A contract welding company runs its own robot cells and pays for every repair. It needs a floor-standing headstock and tailstock positioner: a work frame, carried at both ends, that turns about one horizontal axis as an extra axis of the arc-welding robot.

Existing fixtures must bolt on unchanged. Operators load them by hoist and at times step onto the machine to reach the clamps. A fork truck moves the machine between cells, where it should weld again within the shift. Spatter and grinding dust are everywhere. Welding current returns through the turning work and must not harm anything that rolls or meshes. The work must stay put when power fails. The motor, and whatever wears in normal use, must be replaceable with the frame in place. Operators need reset, start, stop and a two-channel emergency stop at the machine.

This is a mid-priced machine, 150 a year, from a steel fabricator. The volume pays for no dedicated press dies or steel moulds, and the shop can machine about 2 m in one clamping.

| Item | Target or limit |
|---|---|
| Fixture and work | 800 kg, centre at mid-length and up to 100 mm off the axis |
| Speed, loaded | 60°/s |
| Travel | ±360° |
| Supply | the robot's spare servo channel, 400 V, 2 kW |
| Repeatability at the outer fixture holes | 0.1 mm |
| Fixture holes | M10, 100 mm pitch, outermost 1,700 × 700 mm |
| Free radius for the work | 650 mm |
| Loading face above floor | 700 to 950 mm |
| Size, frame level | 2,900 × 900 × 1,200 mm |
| Mass | 400 kg |
| Weld return | 500 A, cable lug M10 |
| Clamp air | 6 bar, 8 mm tube |
| Truck forks | 125 × 45 mm, 660 mm between centres |

**Design reasoning**

**What the turning load asks**

The load's own static torque is at most 800 × 9.81 × 0.1 = 785 N m, with its centre level with the axis. I estimate the turning parts at 140 kg, so the two ends together carry 940 × 9.81 = 9.2 kN, or 4.6 kN each with the load at mid-length.

The work needs 650 mm of free radius above a base roughly 120 mm high. I put the axis at 850 mm, which leaves 730 mm down to the tops of the deck's treads. The fixture face lies 30 mm below the axis, at 820 mm. With the face on the axis, every fixture would sit 30 mm higher, and a full load would ask 800 × 9.81 × 0.03 = 235 N m more. The frame's own weight hangs below the axis and balances a little of a tall load, by my estimate 94 N m. To a load slung low in the frame it adds as much.

**Drive**

The supply allows a 2 kW servo: 9.55 N m at 2,000 rpm. The frame turns at 10 rpm, so the ratio can't exceed 200. At 80% efficiency the torque needs at least 785 / (9.55 × 0.8) = 103. A worm gear could give that, but its flanks slide and wear. The repeatability target is 0.1 mm at 350 mm radius, about one arc minute, and wear would soon use that up. I take a cycloidal reducer of 129:1. The motor can deliver 9.55 × 129 × 0.8 = 986 N m; the reducer is rated at 880 N m at 10 rpm, so the reducer sets the limit, 12% above the load's own torque. The amplifier caps the peak at the reducer's 1,960 N m.

Motor and reducer lie in line on the axis, joined by an adapter. Turned from bar, the adapter would start at about 34 kg and end near 12, so it is a cored sand casting in grey iron. A foundry pattern is affordable at 150 a year. The motor's spring-applied brake, at an expected 13.7 N m, holds 13.7 × 129 = 1,770 N m at the frame.

**The frame and its two ends**

The long sides are 80 × 100 × 4 tube in S235. With the load at mid-length and 100 mm to one side, one tube takes 7,850 × 450/700 = 5,050 N. Over 1,700 mm that is 2.15 kN m, and on about 35 cm³ at a fixture hole it gives 61 MPa. Each turn reverses it, and the strips' stitch welds are still to be worked out for that. The end tubes have 6 mm walls, because the seat pads twist them to and fro at each turn. Four mm of wall is too thin for an M10 thread, so strips are welded on top, milled to 10 mm in one clamping of the frame, and tapped.

At each end the frame rests on a 20 mm shelf fixed to a 30 mm bracket, both S355. It is lowered on from above and bolted from below, so it comes off without disturbing either hub. Peak torque, plus half the weight acting sideways 170 mm from the axis, makes 1,960 + 4,600 × 0.17 = 2,740 N m at the shelf's root. Two hardened 10 mm dowels 128 mm apart take that at 21 kN each; I reckon with 23. Their holes are reamed through shelf and bracket together, so the two stay a numbered pair.

The reducer's own bearings locate the frame along the axis. A second rigid bearing at the tail would fight every alignment error and all heat growth, so the tail turns in a self-aligning flange unit on a 60 mm shaft. A frame 60 K warmer than the base grows 12 × 10⁻⁶ × 1,780 × 60 = 1.3 mm. The shaft can slide 1.5 mm either way from its middle, on a dog-point screw in a short keyway.

**Keeping 500 A out of the bearings**

A return cable clamped to the work would wind up. Instead the current leaves through the tail shaft and a brass ring to two copper-graphite brushes, 32 × 40 mm each, which carry 250 A / 12.8 cm² = 20 A/cm². Two 50 mm² leads take it to a copper terminal on the tail column.

Current takes any path it finds, so I break the others. Laminate lies under the frame's head seat, under the tail bearing, under the brush holders and round the terminal, and sleeves insulate the screws that cross the first two. The brushes stand above and below the ring, so they follow it as the frame sags.

Clamp air comes through a rotary union and the hollow tail shaft. Motor, encoder and button cables hang inside the head column and end at three sockets, none of which takes another's plug. No cable crosses the turning joint.

**One base, and how it comes true**

Two separate columns would save the base, about 137 kg, and bring the machine well under 400 kg. They would also have to be aligned across more than 2 m after every move. The brief wants welding within the shift, so I keep a common base and put its mass to the buyer. Its rails are the same 80 × 100 × 4 tube. The outer feet stand 15 mm from the column centres, so the load goes almost straight to the floor. Two cross tubes, 152 × 52 mm inside and 660 mm apart, take the forks.

Each column is two folded halves of 6 mm plate, 400 × 200 mm overall, closed by welding after boss and rib are in. The boss is faced and bored from the column's machined foot. The columns stand 2,300 mm apart, more than the shop can machine at once, so the base is faced at one end and then moved along a fence by a length bar. Shims and the play of the foot screws bring the hubs into line; only then are the dowel holes reamed.

Covers are 2 mm folded or flat sheet. The deck's treads are embossed with standard turret tools, which avoids a die.

**Assembly and service**

The columns go on the base first. Adapter and reducer go in from the frame side, the servo from behind through a 230 × 280 mm window. The brush holders on their carrier and the tail bearing follow, then alignment and dowelling, then ring and brushes, the brackets, the frame, and last the wiring and covers.

In service the motor leaves by the same window once the hood is off and the grease is drained. The plug for that, low in the adapter, isn't in the model yet. The brake leaves with the motor, so the frame must be unloaded and propped first. A motor may fail at any angle, even with the work upside down, so a telescopic strut with ball ends, 520 to 830 mm long, is to come with the machine; only its pads and lugs are drawn. One end is screwed to the lower of two M16 pads on the frame's head end, the other to an M16 lug on either side of the base. With the better of the two lugs it has at least 228 mm of lever at any angle. It is made for twice the 879 N m that the load can ask, which is 1,758 / 0.228 = 7.7 kN, push or pull. It bridges the insulation, so it must come off before the machine turns or welds again.

The input seal sits against a shoulder on the grease side, under a ring with three screws. With the motor out, it leaves by the same window; put in from the frame side, it would cost a frame lift. Brushes and air union change from behind, with the tail cover off. Reducer and tail bearing need the frame lifted off.

**Check against the brief**

- Load and speed: met on torque for a load centred level with the axis or above it, about 790 N m with the frame's share against 880 at 60°/s, with the motor at 1,290 rpm. A load centred 100 mm below the axis asks 785 + 94 = 879 N m, which leaves nothing for friction, but only while the load passes level with the axis. The 880 N m is a rating for life, and the mean that counts there (exponent 10/3) is 0.76 × 879 = 668 N m over a full turn; short peaks may reach 1,960 N m. So the reducer stays, and is to be tested with that load. The tilting load that the frame puts on the reducer's bearings must be worked out against the maker's limit before release.
- Travel of ±360°: met, held by the controller; there is no hard stop.
- Supply: met, one 2 kW, 400 V servo.
- Holding without power: to be tested; I expect 1,770 N m against 879 at most.
- Repeatability: to be tested. The encoder sits on the motor and can't see play in the reducer. Heat adds to it: 5 K of warming shifts the tail-end holes by 0.1 mm, so the robot must correct for the frame's temperature.
- Fixture holes: met, 48 M10 on the given grid.
- Free radius: met, 730 mm against 650.
- Loading face: met, 820 mm, between 700 and 950.
- Size: met, 2,606 × 780 × 1,045 mm over hood, terminal and lifting eyes, against 2,900 × 900 × 1,200.
- Mass: missed. I estimate 448 kg against 400; the common base is the price. I ask the buyer whether columns that stay aligned are worth the extra weight.
- Weld return: sized for 500 A, with the other paths insulated and an 11 mm hole for the M10 lug; temperature and insulation are to be tested.
- Air: met on pressure; union and fittings are rated at 10 bar against 6, and take 8 mm tube.
- Forks: met, 125 × 45 mm go into 152 × 52, 660 mm apart.
- Operator controls: met, in a box on the headstock; the emergency stop has two break contacts.
- Stepping on: the 3 mm deck has treads; its bending between the rails under an operator must be worked out.
- Spatter and dust: brushes and motor are covered; whether dust bridges the head seat's 3 mm laminate or passes the reducer's output seal is to be tested.
- Motor and wearing parts with the frame in place: met for brushes, contact ring and air union, and for motor and input seal once strut and drain plug exist; missed for the seal at the reducer's output, which needs the frame off. Whether that seal may cost a frame lift is a question for the buyer.
- Moving within the shift: to be tested on an uneven floor.
- Cost: not costed; a mid-priced machine is shown only by quotes for 150 a year.

The spots I would watch are the reducer's thin margin, fatigue at the welds of end tubes and strips, and the hand work of shimming. A crack at those welds could drop the load, so their stress must be worked out for a working life of turns and proved on a loaded frame; still heavier tubes would add mass. The model that follows has end tubes of 6 mm wall, not yet shown to be enough; those welds hold up its release, as do the tilting load on the reducer and the buyer's two answers.

design.py (build123d, millimetres) builds the pieces and their assembly, and ends with product, the parts list, where each made piece names the folder of its shop programs. Its other words: bodies: what moves as one, the first standing still; joins: how the copies of a body hold; joints: a tree, each at 0 in the pose drawn; couples: gears, screws, belts and cables; cables: drawn only; order: each copy with the way it comes from, and how far; show: about six seconds of the product at work; carries: the load of its use; yearly: how many are made in a year; spec: the ratings, loads, sizes and flows of such a product; drives: what moves each axis; tools: tool points with their payload; unit: two parts of one bought reducer or screw; tolerances: datums, sizes and fits that matter, by piece. Part 1 of 3:

FILE: design.py
"""Single-axis headstock and tailstock welding positioner: 800 kg, 2 kW servo, 129:1 cycloidal reducer."""

import math

from build123d import *


HEAD, TAIL = 1, -1  # the driven end lies at +x
SIDES = (HEAD, TAIL)
AXIS_Z = 850

# ---- Threads (ISO 261), clearance holes (ISO 273 medium) and dowels (ISO 2338)
PITCH = {4: 0.7, 5: 0.8, 6: 1, 8: 1.25, 10: 1.5, 12: 1.75, 16: 2}
TAP_DRILL = {5: 4.2, 6: 5, 8: 6.8, 10: 8.5, 12: 10.2, 16: 14}
CLEAR = {4: 4.5, 5: 5.5, 6: 6.6, 8: 9, 10: 11, 12: 13.5, 16: 17.5}
DOWEL_D, DOWEL_L, LONG_DOWEL_L = 10, 24, 40
DOWEL_TIGHT, DOWEL_SLIP = 9.98, 10.05  # reamed: holding the pin, and letting it slide
LEAD_IN = 0.5
EDGE_BREAK = 0.4  # ground on the cut edges of pieces that are too large for the tumbler
PILOT_PLAY, BOSS_PLAY, TENON_PLAY = 0.03, 0.1, 0.05  # off the spigot
WELD_GAP = 0.2
PORT_D, PORT_PITCH, PORT_DRILL, PORT_DEPTH = 13.16, 1.337, 11.8, 11  # G1/4, ISO 228
GREASE_THREAD, GREASE_PITCH, GREASE_DEPTH, GREASE_BORE = 10, 1, 9, 4  # M10 x 1 for DIN 71412 and the relief valve

# ---- Stock tube of base and frame, EN 10219
TUBE_W, TUBE_H, TUBE_R = 80, 100, 8
TUBE_WALL = 4
TUBE_CAP_T = 5
VENT_D = 6

# ---- Base
BASE_L, BASE_W = 2550, 550
RAIL_L = BASE_L - 2 * TUBE_CAP_T
RAIL_Y = (BASE_W - TUBE_W) / 2
CROSS_L = BASE_W - 2 * TUBE_W
FOOT_W, FOOT_T, FOOT_R = 120, 15, 15
FOOT_TUCK, FOOT_HOLE, FOOT_HOLE_OUT = 25, 16, 70  # under the rail; anchor hole and its distance from the rail
FOOT_XS = (-1165, 0, 1165)
GUSSET_T, GUSSET_H, GUSSET_TOP, GUSSET_BOTTOM = 10, 90, 20, 50
GUSSET_OFF = (FOOT_W - GUSSET_T) / 2
RAIL_Z = FOOT_T + TUBE_H / 2
BASE_TOP = FOOT_T + TUBE_H
FORK_W, FORK_H, FORK_XS = 160, 60, (-330, 330)
RAIL_VENT_XS = (FOOT_XS[0] + GUSSET_OFF, -GUSSET_OFF, GUSSET_OFF, FOOT_XS[2] - GUSSET_OFF)  # cross holes behind the gussets
DECK_L, DECK_W, DECK_T = 2058, 510, 3
TREAD_L, TREAD_W, TREAD_H, TREAD_PITCH = 42, 6, 2, 55
TREAD_COLUMNS, TREAD_ROWS = 36, 8  # embossed, so no part treads run out at the edges

# ---- Columns
COLUMN_X, COLUMN_W, COLUMN_D, COLUMN_TOP = 1150, 400, 200, 1000
COLUMN_T, COLUMN_BEND_R = 6, 8  # plate thickness
COLUMN_FRONT_LEG = 50  # two folded halves, their seams ground flush
COLUMN_BACK_LEG = COLUMN_D - COLUMN_FRONT_LEG
COLUMN_FACE, COLUMN_REAR = COLUMN_X - COLUMN_D / 2, COLUMN_X + COLUMN_D / 2
CROSS_XS = (-(BASE_L - TUBE_W) / 2, -COLUMN_FACE, 0, COLUMN_FACE, (BASE_L - TUBE_W) / 2)
FOOT_PLATE_L, FOOT_PLATE_W, FOOT_PLATE_T, PLATE_CORNER = 240, 540, 12, 4
FOOT_PLATE_WINDOW = (140, 300, 20)  # length, width, corner radius
PAD_W, PAD_T = 100, 16
PAD_Y = (FOOT_PLATE_W - PAD_W) / 2
COLUMN_SCREW_Y, COLUMN_SCREW_XS = 240, (-90, 0, 90)
COLUMN_DOWEL_X = 45  # flush, between the screws, where foot plate and pad can be reamed together once the hubs are in line
SHIM_T, SHIM_SLOT = 1, 16.5  # nominal; sheet of 0.5 to 1.5 brings the hubs in line within 0.2
PAD_TOP = BASE_TOP + PAD_T
COLUMN_SEAT = PAD_TOP + SHIM_T
COLUMN_BOTTOM = COLUMN_SEAT + FOOT_PLATE_T
CAP_T = 10
INSIDE_W, INSIDE_D = COLUMN_W - 2 * (COLUMN_T + WELD_GAP), COLUMN_D - 2 * (COLUMN_T + WELD_GAP)
EYE_Y, EYE_X = 172, {HEAD: 0, TAIL: 24}  # the tailstock's eyes stand further out
RIB_D, RIB_T, RIB_Z, RIB_SNIPE, RIB_HOLE_Y, RIB_THREAD = 80, 10, 710, 10, 108, 12
RIB_EDGE = COLUMN_FACE + COLUMN_T + RIB_D
BOSS_D, BOSS_PROUD = 240, 12
BOSS_T, BOSS_HOLE, BOSS_THREAD = 35, 234, 20
BOSS_FACE = COLUMN_FACE - BOSS_PROUD
TOOLING_SINK = (14, 5)  # sunk screws hold the boss on a post while it is faced and bored

# ---- Covers and plates
SHEET_T, SHEET_BEND_R = 2, 2
COVER_W, COVER_H, COVER_R, COVER_Z = 310, 330, 6, 805
COVER_SCREWS = [(sx * 142, sy * 125) for sx in (-1, 1) for sy in (-1, 1)]
COVER_WINDOW = (230, 280, 20)
PLATE_W, PLATE_H, PLATE_R, PLATE_Z = 140, 96, 5, 239
PLATE_SCREWS = [(sx * 56, sy * 35) for sx in (-1, 1) for sy in (-1, 1)]
PLATE_WINDOW = (100, 70, 15)
HOOD_W, HOOD_H, HOOD_D = 240, 330, 64  # clears the encoder by 10
HOOD_KEY = 15  # one lower screw stands this much higher, so that the hood fits only with its vents down
HOOD_RELIEF = 1  # the walls widen to meet at the corners this far past their bends
HOOD_VENT_L, HOOD_VENT_W, HOOD_VENT_PITCH, HOOD_VENTS = 30, 5, 15, 13  # in the underside
SOCKET_HOLE, SOCKET_PLACES = 20.5, [(-33, 12), (33, 12)]  # power and encoder: M23 sockets with an M20 x 1.5 neck
BUTTON_SOCKET_HOLE, BUTTON_SOCKET_AT = 16.2, (0, -20)  # IEC 61076-2-101 M12 socket with an M16 x 1.5 neck, which takes neither M23 plug
SERVICE_X, SERVICE_DROP, SERVICE_HOLE, BULKHEAD_HOLE = 27, 19, 22, 14.5

# ---- Weld return terminal
TERMINAL_RISE = 16
INSULATOR_W, INSULATOR_H, INSULATOR_T, INSULATOR_SCREW_X = 80, 32, 10, 32
BAR_W, BAR_T, BAR_OUT, BAR_HOLE_OUT = 30, 6, 40, 26
BAR_IN, BAR_HOLE_IN, BAR_WING_W, BAR_POCKET, BAR_PLAY = 48, 33, 44, 4, 0.2
BAR_WINDOW = (52, 16, 4)
LUG_SPLAY = 35

# ---- Button box
BOX_W, BOX_H, BOX_D = 70, 192, 70
BOX_X, BOX_Z = 1135, COLUMN_TOP - BOX_H / 2
BOX_LID, BOX_WALL, BOX_SCREW_Y = 22, 3, 55
BOX_POSTS = [(sx * 28, sy * 89) for sx in (-1, 1) for sy in (-1, 1)]
BUTTON_YS, BUTTON_HOLE = (72, 24, -24, -72), 22.3  # IEC 60947-5-1
CONTACT_DEPTH, CONTACT_SCREWS = 52, (10, 14)
GLAND_THREAD, GLAND_PITCH, GLAND_PASS = 16, 1.5, 25  # in the box's floor; it passes through the column's wall

# ---- Drive
ADAPTER_FLANGE_T, ADAPTER_PCD, ADAPTER_SCREWS = 25, 214, 12
ADAPTER_L, ADAPTER_PILOT, ADAPTER_NECK = 97, 190, 170
ADAPTER_SEAL_Z, ADAPTER_CHAMBER, SEAL_SHOULDER = 74, 120, (44, 8)  # the shoulder (bore, thickness) stops the seal, which goes in from the motor's side
SEAL_RING, SEAL_RING_PCD, SEAL_RING_SCREWS, SEAL_RING_THREAD = (44, 88), 72, 3, 9  # the ring (bore, outside) backs the seal against the grease
RELIEF_Z, RELIEF_TILT, RELIEF_DEPTH = 13, 10, 44  # from the grease chamber to the rim, outside the column
RELIEF_ANGLE = 25  # above the axis, on the far side: the port lets the air out and keeps the grease at three quarters of the reducer's height
RELIEF_SINK, RELIEF_SEAT = (17, 4), 6  # room for a socket (diameter, depth), and where the valve's thread begins below the rim
WEEP_D, WEEP_Z = 5, 88  # drains the room between seal and motor
ZERO_R, ZERO_ANGLE, ZERO_PASS = 107, -60, 12  # a 10 mm gauge pin, pushed from inside the column through boss and adapter into the bracket, finds the axis's zero
ADAPTER_FACE = BOSS_FACE - ADAPTER_FLANGE_T
REDUCER_D, REDUCER_BODY, REDUCER_FLANGE_T, REDUCER_OUT = 190, 160, 23, 35  # the compact size 80N
REDUCER_PCD, REDUCER_SCREWS = 175, 16
REDUCER_FACE = ADAPTER_FACE - REDUCER_OUT
REDUCER_BORE, REDUCER_ORING_Z, REDUCER_THREAD = 150, 43, 20
SUN_TEETH, PLANET_TEETH, PINS, MODULE = 15, 48, 40, 1.125
RATIO = 1 + PLANET_TEETH / SUN_TEETH * PINS
CRANK_R, CRANK_THROW, POST_R = MODULE * (SUN_TEETH + PLANET_TEETH) / 2, 1.5, 44
MAIN_BEARING_ZS, DISC_ZS, SUN_Z = (11, 44), (22, 33), 59
SERVO_FACE = ADAPTER_FACE + ADAPTER_L
SERVO_SQUARE, SERVO_FLANGE_T, SERVO_SPIGOT, SERVO_PCD = 130, 12, 110, 145  # the 130 servo flange
SERVO_SHAFT_D, SERVO_SHAFT_L, SERVO_KEY_Z, SERVO_THREAD = 22, 55, -30, 16
SERVO_BRAKE_Z, SERVO_ENCODER_Z, SERVO_L = 135, 168, 192
POWER_PORT, ENCODER_PORT = (95, 81), (179, 66)  # along the servo, and below its axis
POWER_PLUG_L, ENCODER_PLUG_L = 54, 42
SEAL_D, SEAL_OD, SEAL_W = 35, 52, 7  # DIN 3760
FLANGE_D, FLANGE_T = 146, 20
FLANGE_PILOT, FLANGE_PILOT_L, FLANGE_GROOVE = 60, 8, (56, 2.3, 3.4)  # O-ring groove: diameter, start, width
FLANGE_SCREW_R, FLANGE_SCREW_SPREAD, FLANGE_COUNTERBORE = 58, 17, (17.5, 11)
GREASE_RING_SEAT = (10, 1.5)

# ---- Brackets and frame
BRACKET_W, BRACKET_T, BRACKET_UP, BRACKET_DOWN, BRACKET_R = 200, 30, 80, 200, 20
HUB_SCREWS = [(x, y) for x in (-42, 42) for y in (-30, 0, 30)]
HUB_COUNTERBORE = (20, 13)
HUB_PILOT, HUB_PILOT_L, HUB_DOWEL, HUB_DOWEL_DEPTH = 50, 6, (0, -50), 11
DIAMOND_D, DIAMOND_LAND, DIAMOND_ANGLE = DOWEL_D - 0.01, 2.5, 60  # the head hub dowel's end in the reducer: it clocks the flange, and leaves the centring to the spigot
DIAMOND_L, DIAMOND_NECK_D, DIAMOND_NECK_L = 10, 8, 1.5
DIAMOND_Z = LONG_DOWEL_L - DIAMOND_L
DIAMOND_FLATS_Z = DIAMOND_Z - 0.5  # the flats run out in the neck
GREASE_AT = (0, 54)
AIR_OUTLET_D = 32  # room for the air fitting's spanner
SHELF_T, SHELF_REACH = 20, 110
SHELF_GROOVE, SHELF_PLAY, SHELF_THREAD = 3, 0.2, 22
SHELF_SCREW_XS = (-84, -44, -22, 0, 22, 44, 84)
SHELF_SCREWS = len(SHELF_SCREW_XS)
ROOT_DOWEL_XS, ROOT_DOWEL_DEPTH = (-64, 64), 20  # tight in shelf and bracket, which are reamed as a pair; they carry the drive's torque: 23 kN each at its peak
ROOT_DOWEL_HOLE = ROOT_DOWEL_DEPTH + 2
FRAME_SCREW_XS, FRAME_SCREW_HOLE, SHELF_DOWEL_XS = (-84, -28, 28, 84), 14.5, (-56, 56)
FRAME_L, FRAME_W, FRAME_TOP = 1780, 780, 820
STRIP_T, FIXTURE_PITCH, FIXTURE_THREAD = 10, 100, 10
LONG_HOLES, END_HOLES = 18, 6
SEAT_T = 17
SEAT_INSULATOR_W, SEAT_INSULATOR_T, SEAT_INSULATOR_PASS, INSULATING_DOWEL_L = 109, 3, 10.2, 28  # between the head's shelf and the frame, so that no weld current reaches the reducer
SEAT_SLEEVE, SEAT_WASHER, SEAT_STEEL_WASHER = (12.2, 14.2, 25), (14.5, 31, 3), (13, 30, 6)  # bore, outside, length
END_L = FRAME_W - 2 * TUBE_W
END_WALL, END_R = 6, 12  # the end tubes are of heavier stock, as the seat pads twist them to and fro at each turn
FRAME_Y, FRAME_END = (FRAME_W - TUBE_W) / 2, (FRAME_L - TUBE_W) / 2
FRAME_Z = FRAME_TOP - STRIP_T - TUBE_H / 2
SEAT_Z = FRAME_TOP - STRIP_T - TUBE_H - SEAT_T
SHELF_TOP = {HEAD: SEAT_Z - SEAT_INSULATOR_T, TAIL: SEAT_Z}
SHELF_Y = {side: top - SHELF_T / 2 - AXIS_Z for side, top in SHELF_TOP.items()}
SHELF_HOLE_Y = SHELF_GROOVE + SHELF_REACH - TUBE_W / 2
BRACKET_SPAN = FRAME_L - 2 * TUBE_W + 2 * SHELF_REACH
BRACKET_X = {HEAD: REDUCER_FACE - FLANGE_T - BRACKET_T}
BRACKET_X[TAIL] = BRACKET_SPAN - BRACKET_X[HEAD]
FRAME_X = BRACKET_X[HEAD] - BRACKET_SPAN / 2
STRUT_W, STRUT_T, STRUT_REACH = 50, 16, 60  # M16 threads for the strut that holds the frame while the motor is off
STRUT_X, STRUT_LUG_Z, STRUT_PAD_Z = FRAME_X + FRAME_L / 2, 90, 780  # the strut swings past the frame's end

# ---- Tail spindle and earth contact
SHAFT_FACE = BRACKET_X[TAIL] + BRACKET_T
SHAFT_FLANGE_D, SHAFT_FLANGE_T, SHAFT_D, SHAFT_PLAY, SHAFT_L = 128, 16, 60, 0.03, 212
RING_Z, RING_L, RING_D, RING_BORE = 154, 46, 80, 24  # slides on the shaft's stub and is screwed to its bare shoulder
RING_PCD, RING_SCREWS, RING_THREAD = 42, 4, 16
BEARING_D, BEARING_PCD, BEARING_HOLE, BEARING_FLANGE_T = 195, 160, 19, 15  # UCFC212
BEARING_SPIGOT, BEARING_SPIGOT_L, BEARING_MID, BEARING_L = 135, 12, 17, 36  # UCFC212
GRUB_Z, GRUB_L, GRUB_DOG, GRUB_ANGLE = 47, 10, (7, 2.75), 90  # ISO 4028; dog: diameter, length
KEYWAY_W, KEYWAY_DEPTH, SHAFT_FLOAT = 7.1, 3, 3  # the dog drives the inner ring and lets the shaft float as the frame warms
TAIL_BOSS_BORE, TAIL_PILOT_L = 125, 10  # centres the bearing from the front and the brushes from behind
BEARING_INSULATOR_T, BEARING_INSULATOR_BORE = 16, 100
BEARING_SLEEVE, BEARING_WASHER = (16.2, 18.6, 33), (19, 31, 3)  # bore, outside, length
BEARING_FACE = BOSS_FACE - BEARING_INSULATOR_T
KEYWAY_Z = BEARING_FACE - GRUB_Z - SHAFT_FACE
CARRIER_D, CARRIER_T, CARRIER_BORE = 190, 20, 61.2  # with the frame off, the bore keeps the spindle level within 0.4 degrees
CARRIER_SCREWS, CARRIER_THREAD, CARRIER_COUNTERBORE = [(80, -30), (80, 30)], 16, (13.5, 11)
BRUSH_W, BRUSH_T, BRUSH_L, BRUSH_CHAMFER, BRUSH_PLAY, BRUSH_WEAR = 32, 40, 40, 4, 0.2, 12  # IEC 60136; 20 A/cm2 at 250 A
BRUSH_FACE_R = RING_D / 2 + 0.03
BRAID_D, BRAID_R, BRAID_SLOT = 9.5, 72, 12  # the braid meets the end of the lid's slot when the brush is worn out
HOLDER_ANGLES = (90, -90)  # above and below the ring, so that the brushes follow it as the frame sags
HOLDER_IN, HOLDER_OUT, HOLDER_W, HOLDER_FLOOR = 43, 111, 80, 6
HOLDER_T = HOLDER_FLOOR + BRUSH_T + BRUSH_PLAY
BRUSH_Z = (HOLDER_FLOOR + HOLDER_T) / 2
TENON_W, TENON_H, TENON_SLOT_DEPTH = 24, 2, 2.5
CHANNEL_END, CHANNEL_R = 84, 8.5
HOLDER_SCREWS, HOLDER_THREAD = [(76, -22), (76, 22)], 16
LID_W, LID_SCREWS, LID_THREAD = 56, [(64, -22), (64, 22)], 10
BRUSH_TERMINAL, BRUSH_THREAD, BRAID_LUG_REACH, BRAID_LUG_ANGLE = (56, 41), 18, 26, 38
SPRING_WIRE, SPRING_OD, SPRING_COILS, SPRING_FREE, SPRING_FITTED = 1.5, 18.5, 6, 55, 26  # 44 N on a new brush, 26 N on a worn one
SPRING_BORE, PARKING_D, PARKING_R, PARKING_DEPTH = 19.5, 4, 87.5, 36  # a pin in this hole holds the spring back while a brush is changed
SPRING_SEAT = RING_D / 2 + BRUSH_L + SPRING_FITTED
LUG_M10, LUG_M5 = (10.5, 18.5, 2.6, 46, 12.4, 9.8, 18), (5.3, 8.5, 1.7, 20, 4.8, 3.1, 7)  # hole, width, palm, length, tube, bore, barrel
CLIP_REACH = {14: 14, 8: 12.5}  # from the cable to the screw of a P-clip

UP, DOWN = (Align.CENTER, Align.CENTER, Align.MIN), (Align.CENTER, Align.CENTER, Align.MAX)
FLIP = Rot(0, 180, 0)


# ---- Patterns
def row(count, pitch):
    return [(k - (count - 1) / 2) * pitch for k in range(count)]


def polar(radius, angle):
    return radius * math.cos(math.radians(angle)), radius * math.sin(math.radians(angle))


def bolt_circle(pcd, count):
    """Evenly spaced places that straddle the centre lines."""
    return [polar(pcd / 2, 360 * (k + 0.5) / count) for k in range(count)]


ADAPTER_HOLES = bolt_circle(ADAPTER_PCD, ADAPTER_SCREWS)
REDUCER_HOLES = bolt_circle(REDUCER_PCD, REDUCER_SCREWS)
SERVO_HOLES = bolt_circle(SERVO_PCD, 4)
SEAL_RING_HOLES = bolt_circle(SEAL_RING_PCD, SEAL_RING_SCREWS)
BEARING_HOLES = bolt_circle(BEARING_PCD, 4)
RING_HOLES = bolt_circle(RING_PCD, RING_SCREWS)
TOOLING_HOLES = {side: [polar(pcd / 2, a) for a in range(0, 360, 90)] for side, pcd in ((HEAD, ADAPTER_PCD), (TAIL, BEARING_PCD))}
ZERO_HOLE = polar(ZERO_R, ZERO_ANGLE)
FLANGE_HOLES = [polar(FLANGE_SCREW_R, a + s * FLANGE_SCREW_SPREAD) for a in range(0, 360, 90) for s in (-1, 1)]
CARRIER_HOLES = [(s * x, y) for s in (-1, 1) for x, y in CARRIER_SCREWS]
HOLDER_HOLES = [(y, s * x) for s in (-1, 1) for x, y in HOLDER_SCREWS]
CRANKS = [polar(CRANK_R, a) for a in (90, 210, 330)]
POSTS = [polar(POST_R, a) for a in (30, 150, 270)]
COLUMN_SCREWS = [(x, s * COLUMN_SCREW_Y) for s in (-1, 1) for x in COLUMN_SCREW_XS]
COLUMN_DOWELS = [(s * COLUMN_DOWEL_X, s * COLUMN_SCREW_Y) for s in (-1, 1)]
PAD_HOLES = [(x, COLUMN_SCREW_Y - PAD_Y) for x in COLUMN_SCREW_XS]
RAIL_RUN_OUTS = [(side * COLUMN_X + x, COLUMN_SCREW_Y - RAIL_Y) for side in SIDES for x in (*COLUMN_SCREW_XS, COLUMN_DOWEL_X)]  # under the pads' holes
PAD_DOWEL = (COLUMN_DOWEL_X, COLUMN_SCREW_Y - PAD_Y)
SEAT_RUN_OUTS = [(x, 0) for x in sorted(FRAME_SCREW_XS + SHELF_DOWEL_XS)]
HOOD_SCREWS = [(x, y + HOOD_KEY * (k == 0)) for k, (x, y) in enumerate(COVER_SCREWS)]
REAR_SCREWS = {HEAD: HOOD_SCREWS, TAIL: COVER_SCREWS}
BACK_WINDOWS = [(COVER_Z - AXIS_Z, COVER_WINDOW), (PLATE_Z - AXIS_Z, PLATE_WINDOW)]
BACK_THREADS = {side: [(-x, y + z - AXIS_Z) for z, holes in ((COVER_Z, REAR_SCREWS[side]), (PLATE_Z, PLATE_SCREWS)) for x, y in holes] for side in SIDES}
BOX_HOLES = [(BOX_Z - AXIS_Z + y, d) for y, d in ((-BOX_SCREW_Y, 5), (0, GLAND_PASS), (BOX_SCREW_Y, 5))]
TREADS = [(x, y, 45 if j % 2 else -45) for i, x in enumerate(row(TREAD_COLUMNS, TREAD_PITCH)) for j, y in enumerate(row(TREAD_ROWS, TREAD_PITCH)) if (i + j) % 2 == 0]

# ---- Contours of the turned pieces: (diameter, z) or (diameter, z, chamfer)
BOSS_FRONT = [(BOSS_D, 0, 1), (BOSS_D, BOSS_PROUD)]
BOSS_BACK = [(BOSS_HOLE - 2 * WELD_GAP, BOSS_T, 1), (BOSS_HOLE - 2 * WELD_GAP, BOSS_PROUD), (BOSS_D, BOSS_PROUD)]
BOSS_BORE = {side: [(d, 0, 1), (d, BOSS_T, 1)] for side, d in ((HEAD, ADAPTER_PILOT), (TAIL, TAIL_BOSS_BORE))}

ADAPTER_RIM = [(BOSS_D, 0, 1), (BOSS_D, ADAPTER_FLANGE_T)]
ADAPTER_BACK = [(ADAPTER_NECK, ADAPTER_L, 1), (ADAPTER_NECK, 37), (ADAPTER_PILOT - BOSS_PLAY, 37, 1), (ADAPTER_PILOT - BOSS_PLAY, ADAPTER_FLANGE_T), (BOSS_D, ADAPTER_FLANGE_T)]
ADAPTER_FRONT_BORE = [(REDUCER_BODY, 0, 1), (REDUCER_BODY, 28), (136, 28), (136, 42), (ADAPTER_CHAMBER, 42), (ADAPTER_CHAMBER, ADAPTER_SEAL_Z - SEAL_SHOULDER[1])]
ADAPTER_SEAL_BORE = [(SEAL_SHOULDER[0], ADAPTER_SEAL_Z - SEAL_SHOULDER[1], 1), (SEAL_SHOULDER[0], ADAPTER_SEAL_Z), (SEAL_OD, ADAPTER_SEAL_Z)]
ADAPTER_BACK_BORE = [(SERVO_SPIGOT, ADAPTER_L, LEAD_IN), (SERVO_SPIGOT, ADAPTER_SEAL_Z + SEAL_W), (SEAL_OD, ADAPTER_SEAL_Z + SEAL_W, 1), ADAPTER_SEAL_BORE[-1]]

HUB_SPIGOT = [(HUB_PILOT - PILOT_PLAY, -HUB_PILOT_L, 1), (HUB_PILOT - PILOT_PLAY, 0)]
FLANGE_FRONT = [*HUB_SPIGOT, (FLANGE_D, 0, 1), (FLANGE_D, FLANGE_T / 2)]
FLANGE_BACK = [(FLANGE_PILOT - PILOT_PLAY, FLANGE_T + FLANGE_PILOT_L, 1), (FLANGE_PILOT - PILOT_PLAY, FLANGE_T), (FLANGE_D, FLANGE_T, 1), (FLANGE_D, FLANGE_T / 2)]

DIAMOND_SHANK = [(DOWEL_D, 0, 1), (DOWEL_D, DIAMOND_Z - DIAMOND_NECK_L)]
DIAMOND_NECK = [(DIAMOND_NECK_D, DIAMOND_Z - DIAMOND_NECK_L), (DIAMOND_NECK_D, DIAMOND_Z)]
DIAMOND_HEAD = [(DIAMOND_D, LONG_DOWEL_L, 1), (DIAMOND_D, DIAMOND_Z)]

SHAFT_FRONT = [*HUB_SPIGOT, (SHAFT_FLANGE_D, 0, 1), (SHAFT_FLANGE_D, SHAFT_FLANGE_T)]
SHAFT_BACK = [(RING_BORE - PILOT_PLAY, SHAFT_L, 1), (RING_BORE - PILOT_PLAY, RING_Z), (SHAFT_D - SHAFT_PLAY, RING_Z, 1), (SHAFT_D - SHAFT_PLAY, SHAFT_FLANGE_T + 3),
              (SHAFT_D + 6, SHAFT_FLANGE_T), (SHAFT_FLANGE_D, SHAFT_FLANGE_T)]

RING_OUTSIDE = [(RING_D, 0, 1), (RING_D, RING_L, 1)]
RING_INSIDE = [(RING_BORE, 0, 1), (RING_BORE, RING_L, LEAD_IN)]

TAIL_PILOT = TAIL_BOSS_BORE - BOSS_PLAY
BEARING_RECESS_Z = BEARING_SPIGOT_L + 0.5 - BEARING_INSULATOR_T
INSULATOR_RIM = [(BEARING_D, -BEARING_INSULATOR_T, LEAD_IN), (BEARING_D, 0)]
INSULATOR_SPIGOT = [(TAIL_PILOT, TAIL_PILOT_L, 1), (TAIL_PILOT, 0), (BEARING_D, 0)]
INSULATOR_RECESS = [(BEARING_SPIGOT, -BEARING_INSULATOR_T, LEAD_IN), (BEARING_SPIGOT, BEARING_RECESS_Z), (BEARING_INSULATOR_BORE, BEARING_RECESS_Z), (BEARING_INSULATOR_BORE, TAIL_PILOT_L)]

CARRIER_RIM = [(CARRIER_D, CARRIER_T, 1), (CARRIER_D, 0)]
CARRIER_SPIGOT = [(TAIL_PILOT, -TAIL_PILOT_L, 1), (TAIL_PILOT, 0), (CARRIER_D, 0)]
CARRIER_INSIDE = [(CARRIER_BORE, -TAIL_PILOT_L, 1), (CARRIER_BORE, CARRIER_T)]


# ---- Features
def chamfered(contour):
    """The (radius, z) corners of a contour, each chamfered corner given as two."""
    corners, points = [Vector(c[0] / 2, c[1]) for c in contour], []
    for k, c in enumerate(contour):
        here, neighbours = corners[k], (corners[k - 1], corners[(k + 1) % len(corners)])
        points += [here + (other - here).normalized() * c[2] for other in neighbours] if len(c) > 2 else [here]
    return [(p.X, p.Y) for p in points]


def half_section(*contour):
    """The face that is revolved about z."""
    once = [c for k, c in enumerate(contour) if c[:2] != contour[k - 1][:2]]
    with BuildSketch(Plane.XZ) as section:
        with BuildLine():
            Polyline(*chamfered(once), close=True)
        make_face()
    return section.sketch


def faces_at(points, z, from_below=False):
    """Places on a face at height z, for holes that enter it."""
    return Locations(*[Pos(x, y, z) * (FLIP if from_below else Pos()) for x, y in points])


def bore(d, depth):
    Cylinder(d / 2, depth, align=DOWN, mode=Mode.SUBTRACT)


def lead_in(d):
    Cone(d / 2, d / 2 + LEAD_IN, LEAD_IN, align=DOWN, mode=Mode.SUBTRACT)


def drilled(d, depth):
    """A blind hole that ends in the point of a 118 degree drill."""
    bore(d, depth)
    with Locations((0, 0, -depth)):
        Cone(0, d / 2, 0.3 * d, align=DOWN, mode=Mode.SUBTRACT)


def drill_depth(d, thread):
    return thread + 3 * PITCH[d]


def tapped(d, thread):
    drilled(TAP_DRILL[d], drill_depth(d, thread))
    bore(d, thread)


def dowel_hole(d, depth):
    bore(d, depth)
    lead_in(d)


def break_rim(face):
    chamfer(face.outer_wire().edges(), EDGE_BREAK)


def hexagon(flats, z, height):
    with BuildSketch(Plane.XY.offset(z)) as section:
        RegularPolygon(flats / 2, 6, major_radius=False)
    return Solid.extrude(section.sketch.face(), (0, 0, height))


def tube_section(w=TUBE_W, h=TUBE_H, wall=TUBE_WALL, r=TUBE_R):
    with BuildSketch(Plane.YZ) as section:
        RectangleRounded(w, h, r)
        RectangleRounded(w - 2 * wall, h - 2 * wall, r - wall, mode=Mode.SUBTRACT)
    return section.sketch


def channel_section(plane, width, leg, t, r):
    """A folded U: its web's outer face at the plane's x axis, its legs toward the plane's +y."""
    with BuildSketch(plane) as section:
        with Locations((0, leg)):
            RectangleRounded(width, 2 * leg, r + t)
            RectangleRounded(width - 2 * t, 2 * (leg - t), r, mode=Mode.SUBTRACT)
            Rectangle(width, leg, align=(Align.CENTER, Align.MIN), mode=Mode.SUBTRACT)
    return section.sketch


# ---- Base
def make_base_rail():
    with BuildPart() as rail:
        extrude(tube_section(), RAIL_L / 2, both=True)
        with BuildSketch(Plane.XZ):
            with Locations(*[(x, 0) for x in FORK_XS]):
                RectangleRounded(FORK_W + 2 * WELD_GAP, FORK_H + 2 * WELD_GAP, TUBE_R + WELD_GAP)
            with Locations(*[(x, 0) for x in RAIL_VENT_XS]):
                Circle(VENT_D / 2)
        extrude(amount=TUBE_W, both=True, mode=Mode.SUBTRACT)
        with faces_at(RAIL_RUN_OUTS, TUBE_H / 2):
            bore(CLEAR[16], TUBE_WALL)
    return rail.part


def make_cross_member():
    with BuildPart() as member:
        extrude(tube_section(), CROSS_L / 2, both=True)
        with faces_at([(0, 0)], -TUBE_H / 2, from_below=True):
            bore(VENT_D, TUBE_WALL)
    return member.part


def make_fork_tube():
    with BuildPart() as tube:
        extrude(tube_section(FORK_W, FORK_H), BASE_W / 2, both=True)
        chamfer(tube.faces().filter_by(Axis.X).edges(), EDGE_BREAK)
    return tube.part


def make_tube_cap():
    with BuildPart() as cap:
        with BuildSketch():
            RectangleRounded(TUBE_W, TUBE_H, TUBE_R)
        extrude(amount=TUBE_CAP_T)
    return cap.part


def make_anchor_foot():
    """The rail's outer face stands at y = 0."""
    with BuildPart() as foot:
        with BuildSketch() as outline:
            with Locations((0, FOOT_W / 2 - FOOT_TUCK)):
                Rectangle(FOOT_W, FOOT_W)
            fillet(outline.vertices().group_by(Axis.Y)[-1], FOOT_R)
            with Locations((0, FOOT_HOLE_OUT)):
                Circle(FOOT_HOLE / 2, mode=Mode.SUBTRACT)
        extrude(amount=FOOT_T)
    return foot.part


def make_gusset():
    with BuildPart() as gusset:
        with BuildSketch():
            Polygon((0, 0), (GUSSET_BOTTOM, 0), (GUSSET_TOP, GUSSET_H), (0, GUSSET_H), align=None)
        extrude(amount=GUSSET_T)
    return gusset.part


def make_strut_lug():
    """Stands out from the rail, whose outer face lies at y = 0."""
    with BuildPart() as plate:
        Box(STRUT_W, STRUT_REACH + STRUT_W / 2, STRUT_T, align=(Align.CENTER, Align.MIN, Align.MIN))
        with faces_at([(0, STRUT_REACH)], STRUT_T):
            bore(16, STRUT_T)
    return plate.part


def make_column_pad():
    with BuildPart() as pad:
        with BuildSketch() as outline:
            Rectangle(FOOT_PLATE_L, PAD_W)
            chamfer(outline.vertices(), PLATE_CORNER)
        extrude(amount=PAD_T)
        with faces_at(PAD_HOLES, PAD_T):
            bore(16, PAD_T)
        with faces_at([PAD_DOWEL], PAD_T):
            bore(DOWEL_TIGHT, PAD_T)
    return pad.part


def make_column_shim():
    """Slides in from the side under the slackened screws, and is reamed for the dowel with foot plate and pad."""
    with BuildPart() as shim:
        with BuildSketch() as outline:
            Rectangle(FOOT_PLATE_L, PAD_W)
            chamfer(outline.vertices(), PLATE_CORNER)
            with Locations(*[(x, y - PAD_W / 2) for x, y in PAD_HOLES]):
                SlotCenterToCenter(PAD_W, SHIM_SLOT, rotation=90, mode=Mode.SUBTRACT)
            with Locations(PAD_DOWEL):
                Circle(DOWEL_TIGHT / 2, mode=Mode.SUBTRACT)
        extrude(amount=SHIM_T)
    return shim.part


def make_deck():
    with BuildPart() as tread:
        with BuildSketch():
            SlotOverall(TREAD_L + 2 * TREAD_H, TREAD_W + 2 * TREAD_H)
        extrude(amount=TREAD_H, taper=45)
    with BuildPart() as deck:
        Box(DECK_L, DECK_W, DECK_T, align=UP)
        break_rim(deck.faces().sort_by(Axis.Z)[-1])
        with Locations(*[Location((x, y, DECK_T), (0, 0, a)) for x, y, a in TREADS]):
            add(tread.part)
        with Locations(*[Location((x, y, 0), (0, 0, a)) for x, y, a in TREADS]):
            add(tread.part, mode=Mode.SUBTRACT)
    return deck.part


# ---- Columns. The halves have their origin on the axis, in the outer face; y is up and z points into the column.
def make_foot_plate():
    """The underside is faced on the welded column, and is the datum of the boss."""
    with BuildPart() as plate:
        with BuildSketch() as outline:
            Rectangle(FOOT_PLATE_L, FOOT_PLATE_W)
            chamfer(outline.vertices(), PLATE_CORNER)
            RectangleRounded(*FOOT_PLATE_WINDOW, mode=Mode.SUBTRACT)
            with Locations(*COLUMN_SCREWS):
                Circle(CLEAR[16] / 2, mode=Mode.SUBTRACT)
        extrude(amount=FOOT_PLATE_T)
        break_rim(plate.faces().sort_by(Axis.Z)[-1])
        with faces_at(COLUMN_DOWELS, FOOT_PLATE_T):
            dowel_hole(DOWEL_TIGHT, FOOT_PLATE_T)
    return plate.part


def column_half(leg):
    top = Plane.XZ.offset(AXIS_Z - COLUMN_TOP)
    half = extrude(channel_section(top, COLUMN_W, leg, COLUMN_T, COLUMN_BEND_R), COLUMN_TOP - COLUMN_BOTTOM, dir=(0, -1, 0))
    break_rim(half.faces().sort_by(Axis.Y)[-1])


def make_column_front():
    with BuildPart() as front:
        column_half(COLUMN_FRONT_LEG)
        with faces_at([(0, 0)], COLUMN_T):
            bore(BOSS_HOLE, COLUMN_T)
    return front.part


def column_back(side):
    with BuildPart() as back:
        column_half(COLUMN_BACK_LEG)
        with BuildSketch():
            for y, window in BACK_WINDOWS:
                with Locations((0, y)):
                    RectangleRounded(*window)
        extrude(amount=COLUMN_T, mode=Mode.SUBTRACT)
        with faces_at(BACK_THREADS[side], COLUMN_T):
            bore(5, COLUMN_T)
    return back.part


def make_tail_column_back():
    return column_back(TAIL)


def make_head_column_back():
    """With threads for the button box and a hole for its gland."""
    with BuildPart() as back:
        add(column_back(HEAD))
        for y, d in BOX_HOLES:
            with Locations(Location((-COLUMN_W / 2, y, COLUMN_REAR - BOX_X), (0, -90, 0))):
                bore(d, COLUMN_T)
    return back.part


def column_cap(side):
    with BuildPart() as cap:
        with BuildSketch():
            RectangleRounded(INSIDE_D, INSIDE_W, COLUMN_BEND_R)
        extrude(amount=CAP_T)
        break_rim(cap.faces().sort_by(Axis.Z)[-1])
        with faces_at([(EYE_X[side], s * EYE_Y) for s in (-1, 1)], CAP_T):
            bore(10, CAP_T)
    return cap.part


def make_head_cap():
    return column_cap(HEAD)


def make_tail_cap():
    return column_cap(TAIL)


def make_column_rib():
    """Backs the front wall under the boss; its free edge takes the cable clips."""
    with BuildPart() as rib:
        with BuildSketch() as outline:
            Rectangle(RIB_D, INSIDE_W, align=(Align.MIN, Align.CENTER))
            chamfer(outline.vertices().group_by(Axis.X)[0], RIB_SNIPE)
        extrude(amount=RIB_T)
        with Locations(*[Location((RIB_D, s * RIB_HOLE_Y, RIB_T / 2), (0, 90, 0)) for s in (-1, 1)]):
            tapped(5, RIB_THREAD)
    return rib.part


def boss_blank(side):
    """Face and bore are finished on the welded column."""
    with BuildPart() as boss:
        revolve(half_section(*BOSS_FRONT, *BOSS_BACK[::-1], *BOSS_BORE[side][::-1]), Axis.Z)
        with faces_at(TOOLING_HOLES[side], 0, from_below=True):
            bore(CLEAR[6], BOSS_T)
            drilled(*TOOLING_SINK)
    return boss.part


def make_head_boss():
    with BuildPart() as boss:
        add(boss_blank(HEAD))
        with faces_at(ADAPTER_HOLES, 0, from_below=True):
            bore(TAP_DRILL[10], BOSS_T)
            bore(10, BOSS_THREAD)
        with faces_at([ZERO_HOLE], 0, from_below=True):
            dowel_hole(DOWEL_SLIP, BOSS_T)
    return boss.part


def make_tail_boss():
    with BuildPart() as boss:
        add(boss_blank(TAIL))
        with faces_at(BEARING_HOLES, BOSS_T):
            bore(16, BOSS_T)
        with faces_at(CARRIER_HOLES, BOSS_T):
            tapped(8, CARRIER_THREAD)
    return boss.part


# ---- Covers and plates
def make_tail_cover():
    with BuildPart() as cover:
        with BuildSketch():
            RectangleRounded(COVER_W, COVER_H, COVER_R)
            with Locations(*COVER_SCREWS):
                Circle(CLEAR[5] / 2, mode=Mode.SUBTRACT)
        extrude(amount=SHEET_T)
        break_rim(cover.faces().sort_by(Axis.Z)[-1])
    return cover.part


def make_motor_hood():
    """A folded pan with a flange along each side; its closed face lies on z = 0 and y points down."""
    t, r, fold = SHEET_T, SHEET_BEND_R, SHEET_T + SHEET_BEND_R
    half = HOOD_W / 2
    with BuildPart() as hood:
        with BuildSketch(Plane.XZ) as hat:
            add(channel_section(Plane.XY, HOOD_W, HOOD_D, t, r))
            for s in (-1, 1):
                with Locations((s * (half + COVER_W / 2) / 2, HOOD_D - t / 2)):
                    Rectangle(COVER_W / 2 - half, t)
            fillet([v for v in hat.vertices() if abs(abs(v.X) - half + t) < 1e-6 and abs(v.Y - HOOD_D) < 1e-6], fold)
            fillet([v for v in hat.vertices() if abs(abs(v.X) - half) < 1e-6 and abs(v.Y - HOOD_D + t) < 1e-6], r)
        extrude(amount=HOOD_H / 2 - t - WELD_GAP, both=True)
        with Locations(*[(0, s * (HOOD_H / 2 - fold / 2), 0) for s in (-1, 1)]):
            Box(HOOD_W, fold, fold + HOOD_RELIEF, align=UP, mode=Mode.SUBTRACT)
        extrude(channel_section(Plane.YZ, HOOD_H, HOOD_D, t, r), half - fold, both=True)
        with Locations(*[(0, s * (HOOD_H - t) / 2, fold + HOOD_RELIEF) for s in (-1, 1)]):
            Box(HOOD_W - 2 * (t + WELD_GAP), t, HOOD_D - fold - HOOD_RELIEF, align=UP)
        flanges = hood.faces().filter_by(Axis.Z).group_by(Axis.Z)[-2]
        free_edges = [e for e in flanges.edges() if abs(e.center().X) > half + fold]
        open_corners = [e for end in (0, -1) for e in hood.faces().sort_by(Axis.Y)[end].edges().filter_by(Axis.Z) if e.length > fold]
        chamfer(free_edges + open_corners, EDGE_BREAK)
        with faces_at([(x, -y) for x, y in HOOD_SCREWS], HOOD_D):
            bore(CLEAR[5], t)
        with BuildSketch(Plane.XZ.offset(-HOOD_H / 2)):
            with Locations(*[(x, HOOD_D / 2) for x in row(HOOD_VENTS, HOOD_VENT_PITCH)]):
                SlotOverall(HOOD_VENT_L, HOOD_VENT_W, rotation=90)
        extrude(amount=t, mode=Mode.SUBTRACT)
        chamfer(hood.faces().sort_by(Axis.Y)[-1].inner_wires().edges(), EDGE_BREAK)
    return hood.part


def plate_blank():
    with BuildSketch() as blank:
        RectangleRounded(PLATE_W, PLATE_H, PLATE_R)
        with Locations(*PLATE_SCREWS):
            Circle(CLEAR[5] / 2, mode=Mode.SUBTRACT)
    return blank.sketch


def make_socket_plate():
    with BuildPart() as plate:
        extrude(plate_blank(), SHEET_T)
        with faces_at(SOCKET_PLACES, SHEET_T):
            bore(SOCKET_HOLE, SHEET_T)
        with faces_at([BUTTON_SOCKET_AT], SHEET_T):
            bore(BUTTON_SOCKET_HOLE, SHEET_T)
    return plate.part


def make_service_plate():
    with BuildPart() as plate:
        extrude(plate_blank(), SHEET_T)
        with BuildSketch():
            with Locations((0, TERMINAL_RISE)):
                RectangleRounded(*BAR_WINDOW)
                with GridLocations(2 * INSULATOR_SCREW_X, 0, 2, 1):
                    Circle(CLEAR[5] / 2)
            with Locations((-SERVICE_X, -SERVICE_DROP)):
                Circle(SERVICE_HOLE / 2)
            with Locations((SERVICE_X, -SERVICE_DROP)):
                Circle(BULKHEAD_HOLE / 2)
        extrude(amount=SHEET_T, mode=Mode.SUBTRACT)
    return plate.part


def make_terminal_insulator():
    """Two of these, back to back on the plate, shut the bar's wings in."""
    slot = BAR_T + 2 * BAR_PLAY
    with BuildPart() as block:
        Box(INSULATOR_W, INSULATOR_H, INSULATOR_T, align=UP)
        for width, depth in ((BAR_W, INSULATOR_T), (BAR_WING_W, BAR_POCKET)):
            with BuildSketch():
                SlotCenterToCenter(width, slot)
            extrude(amount=depth, mode=Mode.SUBTRACT)
        with faces_at([(s * INSULATOR_SCREW_X, 0) for s in (-1, 1)], INSULATOR_T):
            bore(CLEAR[5], INSULATOR_T)
    return block.part


def make_terminal_bar():
    """Runs along y, which is 0 in the service plate's outer face."""
    with BuildPart() as bar:
        with BuildSketch():
            with Locations((0, (BAR_OUT - BAR_IN) / 2)):
                RectangleRounded(BAR_W, BAR_OUT + BAR_IN, BAR_W / 5)
            with Locations((0, -SHEET_T / 2)):
                Rectangle(BAR_WING_W, SHEET_T + 2 * (BAR_POCKET - BAR_PLAY))
            with Locations((0, BAR_HOLE_OUT), (0, -BAR_HOLE_IN)):
                Circle(CLEAR[10] / 2, mode=Mode.SUBTRACT)
        extrude(amount=BAR_T)
    return bar.part


# ---- Drive. The axis is z, which points away from the frame; y is up.
RELIEF_PORT = Rot(0, 0, RELIEF_ANGLE) * Location((BOSS_D / 2, 0, RELIEF_Z), (0, 90 + RELIEF_TILT, 0))
WEEP_PORT = Location((0, -ADAPTER_NECK / 2, WEEP_Z), (90, 0, 0))


def make_motor_adapter():
    with BuildPart() as adapter:
        revolve(half_section(*ADAPTER_RIM, *ADAPTER_BACK[::-1], *ADAPTER_BACK_BORE, *ADAPTER_SEAL_BORE[::-1], *ADAPTER_FRONT_BORE[::-1]), Axis.Z)
        with faces_at(ADAPTER_HOLES, ADAPTER_FLANGE_T):
            bore(CLEAR[10], ADAPTER_FLANGE_T)
        with faces_at(REDUCER_HOLES, 0, from_below=True):
            tapped(8, REDUCER_THREAD)
        with faces_at(SERVO_HOLES, ADAPTER_L):
            tapped(8, SERVO_THREAD)
        with faces_at(SEAL_RING_HOLES, ADAPTER_SEAL_Z + SEAL_W):
            tapped(5, SEAL_RING_THREAD)
        with faces_at([ZERO_HOLE], ADAPTER_FLANGE_T):
            bore(ZERO_PASS, ADAPTER_FLANGE_T)
        with Locations(RELIEF_PORT * Pos(0, 0, 2)):
            bore(GREASE_THREAD - GREASE_PITCH, RELIEF_DEPTH + 2)
            bore(GREASE_THREAD, RELIEF_SEAT + GREASE_DEPTH + 2)
            drilled(RELIEF_SINK[0], RELIEF_SINK[1] + 2)
        with Locations(WEEP_PORT):
            bore(WEEP_D, ADAPTER_NECK / 2)
    return adapter.part


def make_seal_ring():
    """Comes off from the motor's side, and the input seal after it."""
    with BuildPart() as ring:
        with BuildSketch():
            Circle(SEAL_RING[1] / 2)
            Circle(SEAL_RING[0] / 2, mode=Mode.SUBTRACT)
            with Locations(*SEAL_RING_HOLES):
                Circle(CLEAR[5] / 2, mode=Mode.SUBTRACT)
        extrude(amount=SHEET_T)
    return ring.part


def make_output_flange():
    groove_d, groove_start, groove_w = FLANGE_GROOVE
    with BuildPart() as flange:
        revolve(half_section((0, -HUB_PILOT_L), *FLANGE_FRONT, *FLANGE_BACK[::-1], (0, FLANGE_T + FLANGE_PILOT_L)), Axis.Z)
        with BuildSketch(Plane.XY.offset(FLANGE_T + groove_start)):
            Circle(FLANGE_PILOT / 2)
            Circle(groove_d / 2, mode=Mode.SUBTRACT)
        extrude(amount=groove_w, mode=Mode.SUBTRACT)
        with faces_at(HUB_SCREWS, 0, from_below=True):
            bore(12, FLANGE_T)
        with faces_at(FLANGE_HOLES, 0, from_below=True):
            bore(CLEAR[10], FLANGE_T)
            bore(*FLANGE_COUNTERBORE)
        with faces_at([HUB_DOWEL], 0, from_below=True):
            dowel_hole(DOWEL_TIGHT, FLANGE_T)
        with Locations(Pos(*GREASE_AT, 0) * FLIP, Pos(*GREASE_AT, FLANGE_T)):
            bore(GREASE_BORE, FLANGE_T)
            bore(*GREASE_RING_SEAT)
    return flange.part


def diamond():
    """The corners of the rhombus that leaves two lands on the pin's head, clockwise."""
    slope = math.tan(math.radians(DIAMOND_ANGLE / 2))
    waist = DIAMOND_LAND / 2 + slope * math.sqrt(DIAMOND_D**2 - DIAMOND_LAND**2) / 2
    return [(waist / slope, 0), (0, -waist), (-waist / slope, 0), (0, waist)]


def make_head_hub_dowel():
    """A diamond pin: the shank is tight in the output flange and clocks the bracket; the head's lands, which face along x, enter the reducer."""
    with BuildPart() as pin:
        revolve(half_section((0, 0), *DIAMOND_SHANK, *DIAMOND_NECK, *DIAMOND_HEAD[::-1], (0, LONG_DOWEL_L)), Axis.Z)
        with BuildSketch(Plane.XY.offset(DIAMOND_FLATS_Z)):
            Circle(DOWEL_D)
            Polygon(*diamond()[::-1], align=None, mode=Mode.SUBTRACT)
        extrude(amount=LONG_DOWEL_L - DIAMOND_FLATS_Z, mode=Mode.SUBTRACT)
    return pin.part


def bracket_blank(side):
    """The face toward the frame lies on z = 0."""
    with BuildPart() as bracket:
        with BuildSketch():
            with Locations((0, (BRACKET_UP - BRACKET_DOWN) / 2)):
                RectangleRounded(BRACKET_W, BRACKET_UP + BRACKET_DOWN, BRACKET_R)
        extrude(amount=BRACKET_T)
        with Locations((0, SHELF_Y[side])):
            Box(BRACKET_W, SHELF_T + SHELF_PLAY, SHELF_GROOVE, align=UP, mode=Mode.SUBTRACT)
        with faces_at(HUB_SCREWS, 0, from_below=True):
            bore(CLEAR[12], BRACKET_T)
            bore(*HUB_COUNTERBORE)
        with faces_at([(x, SHELF_Y[side]) for x in SHELF_SCREW_XS], BRACKET_T):
            bore(CLEAR[10], BRACKET_T)
        with faces_at([(x, SHELF_Y[side]) for x in ROOT_DOWEL_XS], BRACKET_T):
            dowel_hole(DOWEL_TIGHT, BRACKET_T)
        with faces_at([(0, 0)], BRACKET_T):
            bore(HUB_PILOT, HUB_PILOT_L + 1)
            lead_in(HUB_PILOT)
        with faces_at([HUB_DOWEL], BRACKET_T):
            drilled(DOWEL_SLIP, HUB_DOWEL_DEPTH + 1)
            lead_in(DOWEL_SLIP)
    return bracket.part


def make_head_bracket():
    with BuildPart() as bracket:
        add(bracket_blank(HEAD))
        with faces_at([ZERO_HOLE], BRACKET_T):
            drilled(DOWEL_SLIP, HUB_DOWEL_DEPTH + 1)
            lead_in(DOWEL_SLIP)
        with faces_at([GREASE_AT], 0, from_below=True):
            bore(GREASE_BORE, BRACKET_T)
            drilled(GREASE_THREAD - GREASE_PITCH, GREASE_DEPTH + 3)
            bore(GREASE_THREAD, GREASE_DEPTH)
    return bracket.part


def make_tail_bracket():
    with BuildPart() as bracket:
        add(bracket_blank(TAIL))
        with faces_at([(0, 0)], BRACKET_T):
            bore(AIR_OUTLET_D, BRACKET_T)
    return bracket.part

def make_shelf():
    """Its edge at y = 0 sits in the bracket's groove."""
    with BuildPart() as shelf:
        Box(BRACKET_W, SHELF_GROOVE + SHELF_REACH, SHELF_T, align=(Align.CENTER, Align.MIN, Align.MIN))
        with faces_at([(x, SHELF_HOLE_Y) for x in FRAME_SCREW_XS], SHELF_T):
            bore(FRAME_SCREW_HOLE, SHELF_T)
        with faces_at([(x, SHELF_HOLE_Y) for x in SHELF_DOWEL_XS], SHELF_T):
            dowel_hole(DOWEL_TIGHT, SHELF_T)
        with Locations(*[Location((x, 0, SHELF_T / 2), (90, 0, 0)) for x in SHELF_SCREW_XS]):
            tapped(10, SHELF_THREAD)
        with Locations(*[Location((x, 0, SHELF_T / 2), (90, 0, 0)) for x in ROOT_DOWEL_XS]):
            drilled(DOWEL_TIGHT, ROOT_DOWEL_HOLE)
            lead_in(DOWEL_TIGHT)
    return shelf.part


def make_seat_insulator():
    """Covers the head's shelf up to the bracket, so that spatter can't bridge it."""
    with BuildPart() as plate:
        with Locations((0, SHELF_GROOVE + SHELF_REACH - SEAT_INSULATOR_W)):
            Box(BRACKET_W, SEAT_INSULATOR_W, SEAT_INSULATOR_T, align=(Align.CENTER, Align.MIN, Align.MIN))
        with faces_at([(x, SHELF_HOLE_Y) for x in FRAME_SCREW_XS], SEAT_INSULATOR_T):
            bore(FRAME_SCREW_HOLE, SEAT_INSULATOR_T)
        with faces_at([(x, SHELF_HOLE_Y) for x in SHELF_DOWEL_XS], SEAT_INSULATOR_T):
            bore(SEAT_INSULATOR_PASS, SEAT_INSULATOR_T)
    return plate.part


# ---- Frame
def frame_tube(length, holes, wall=TUBE_WALL, r=TUBE_R):
    """The holes let long fixture screws through the top wall, and vent the tube."""
    with BuildPart() as tube:
        extrude(tube_section(wall=wall, r=r), length / 2, both=True)
        with faces_at([(x, 0) for x in row(holes, FIXTURE_PITCH)], TUBE_H / 2):
            bore(CLEAR[FIXTURE_THREAD], wall)
    return tube.part


def make_frame_long_tube():
    return frame_tube(FRAME_L - 2 * TUBE_CAP_T, LONG_HOLES)


def make_frame_end_tube():
    """Drill, tap and reamer run out into the holes over the seat pad."""
    with BuildPart() as tube:
        add(frame_tube(END_L, END_HOLES, END_WALL, END_R))
        chamfer(tube.faces().filter_by(Axis.X).edges(), EDGE_BREAK)
        with faces_at(SEAT_RUN_OUTS, -TUBE_H / 2, from_below=True):
            bore(CLEAR[12], END_WALL)
    return tube.part


def fixture_strip(length, holes):
    with BuildPart() as strip:
        Box(length, TUBE_W, STRIP_T, align=UP)
        with faces_at([(x, 0) for x in row(holes, FIXTURE_PITCH)], STRIP_T):
            bore(FIXTURE_THREAD, STRIP_T)
    return strip.part


def make_long_strip():
    return fixture_strip(FRAME_L, LONG_HOLES)


def make_end_strip():
    return fixture_strip(END_L, END_HOLES)


def make_strut_pad():
    with BuildPart() as pad:
        Box(STRUT_W, STRUT_W, STRUT_T, align=UP)
        with faces_at([(0, 0)], STRUT_T):
            bore(16, STRUT_T)
    return pad.part


def make_seat_pad():
    with BuildPart() as pad:
        Box(BRACKET_W, TUBE_W, SEAT_T, align=UP)
        with faces_at([(x, 0) for x in FRAME_SCREW_XS], 0, from_below=True):
            bore(12, SEAT_T)
        with faces_at([(x, 0) for x in SHELF_DOWEL_XS], 0, from_below=True):
            dowel_hole(DOWEL_SLIP, SEAT_T)
    return pad.part


# ---- Tail spindle and earth contact
def make_tail_shaft():
    with BuildPart() as shaft:
        revolve(half_section((PORT_DRILL, -HUB_PILOT_L), *SHAFT_FRONT, *SHAFT_BACK[::-1], (PORT_DRILL, SHAFT_L)), Axis.Z)
        with BuildSketch(Plane.XZ.offset(-SHAFT_D / 2)):
            with Locations((0, KEYWAY_Z)):
                SlotCenterToCenter(SHAFT_FLOAT, KEYWAY_W, rotation=90)
        extrude(amount=KEYWAY_DEPTH, mode=Mode.SUBTRACT)
        with Locations(Pos(0, 0, -HUB_PILOT_L) * FLIP, Pos(0, 0, SHAFT_L)):
            bore(PORT_D, PORT_DEPTH)
        with faces_at(HUB_SCREWS, 0, from_below=True):
            bore(12, SHAFT_FLANGE_T)
        with faces_at([HUB_DOWEL], 0, from_below=True):
            dowel_hole(DOWEL_TIGHT, SHAFT_FLANGE_T)
        with faces_at(RING_HOLES, RING_Z):
            tapped(8, RING_THREAD)
    return shaft.part


def make_contact_ring():
    with BuildPart() as ring:
        revolve(half_section(*RING_OUTSIDE, *RING_INSIDE[::-1]), Axis.Z)
        with faces_at(RING_HOLES, RING_L):
            bore(CLEAR[8], RING_L)
    return ring.part


def make_bearing_insulator():
    """Centres the bearing on the boss, whose face lies on z = 0, and keeps the weld current out of its balls."""
    with BuildPart() as seat:
        revolve(half_section(*INSULATOR_RIM, *INSULATOR_SPIGOT[::-1], *INSULATOR_RECESS[::-1]), Axis.Z)
        with faces_at(BEARING_HOLES, 0):
            bore(BEARING_HOLE, BEARING_INSULATOR_T)
    return seat.part


def make_brush_carrier():
    """Lies on the boss's back, at z = 0; the holders' screws are sunk well clear of it."""
    with BuildPart() as carrier:
        revolve(half_section(*CARRIER_SPIGOT, *CARRIER_RIM[::-1], *CARRIER_INSIDE[::-1]), Axis.Z)
        with Locations((0, 0, CARRIER_T)):
            Box(TENON_W, CARRIER_D, TENON_SLOT_DEPTH, align=DOWN, mode=Mode.SUBTRACT)
        with faces_at(CARRIER_HOLES, CARRIER_T):
            bore(CLEAR[8], CARRIER_T)
        with faces_at(HOLDER_HOLES, 0, from_below=True):
            bore(CLEAR[6], CARRIER_T)
            bore(*CARRIER_COUNTERBORE)
    return carrier.part


def make_brush_holder():
    """Brush box and terminal in one; x runs outward from the spindle's axis. The channel opens toward the column's window."""
    length, corner = HOLDER_OUT - HOLDER_IN, (Align.MIN, Align.MIN, Align.MIN)
    with BuildPart() as holder:
        with Locations((HOLDER_IN, -LID_W / 2)):
            Box(length, HOLDER_W, HOLDER_T, align=corner)
        with Locations((HOLDER_IN + length / 2, 0)):
            Box(length, TENON_W - TENON_PLAY, TENON_H, align=DOWN)
        with BuildSketch(Plane.XY.offset(HOLDER_FLOOR)):
            RectangleRounded(2 * CHANNEL_END, BRUSH_W + BRUSH_PLAY, CHANNEL_R)
        extrude(amount=HOLDER_T, mode=Mode.SUBTRACT)
        with Locations(Location((HOLDER_IN, 0, BRUSH_Z), (0, -90, 0))):
            bore(SPRING_BORE, SPRING_SEAT - HOLDER_IN)
        with faces_at([(PARKING_R, 0)], HOLDER_T):
            drilled(PARKING_D, PARKING_DEPTH)
        with faces_at(LID_SCREWS, HOLDER_T):
            tapped(5, LID_THREAD)
        with faces_at([BRUSH_TERMINAL], HOLDER_T):
            tapped(10, BRUSH_THREAD)
        with faces_at(HOLDER_SCREWS, 0, from_below=True):
            tapped(6, HOLDER_THREAD)
    return holder.part


def make_brush_lid():
    """Shuts the channel; the spring doesn't bear on it."""
    with BuildPart() as lid:
        with BuildSketch():
            with Locations(((HOLDER_IN + CHANNEL_END) / 2, 0)):
                RectangleRounded(CHANNEL_END - HOLDER_IN, LID_W, 3)
            with Locations((CHANNEL_END, 0)):
                SlotOverall(2 * (CHANNEL_END - BRAID_R + BRUSH_WEAR) + BRAID_D, BRAID_SLOT, mode=Mode.SUBTRACT)
            with Locations(*LID_SCREWS):
                Circle(CLEAR[5] / 2, mode=Mode.SUBTRACT)
        extrude(amount=SHEET_T)
    return lid.part
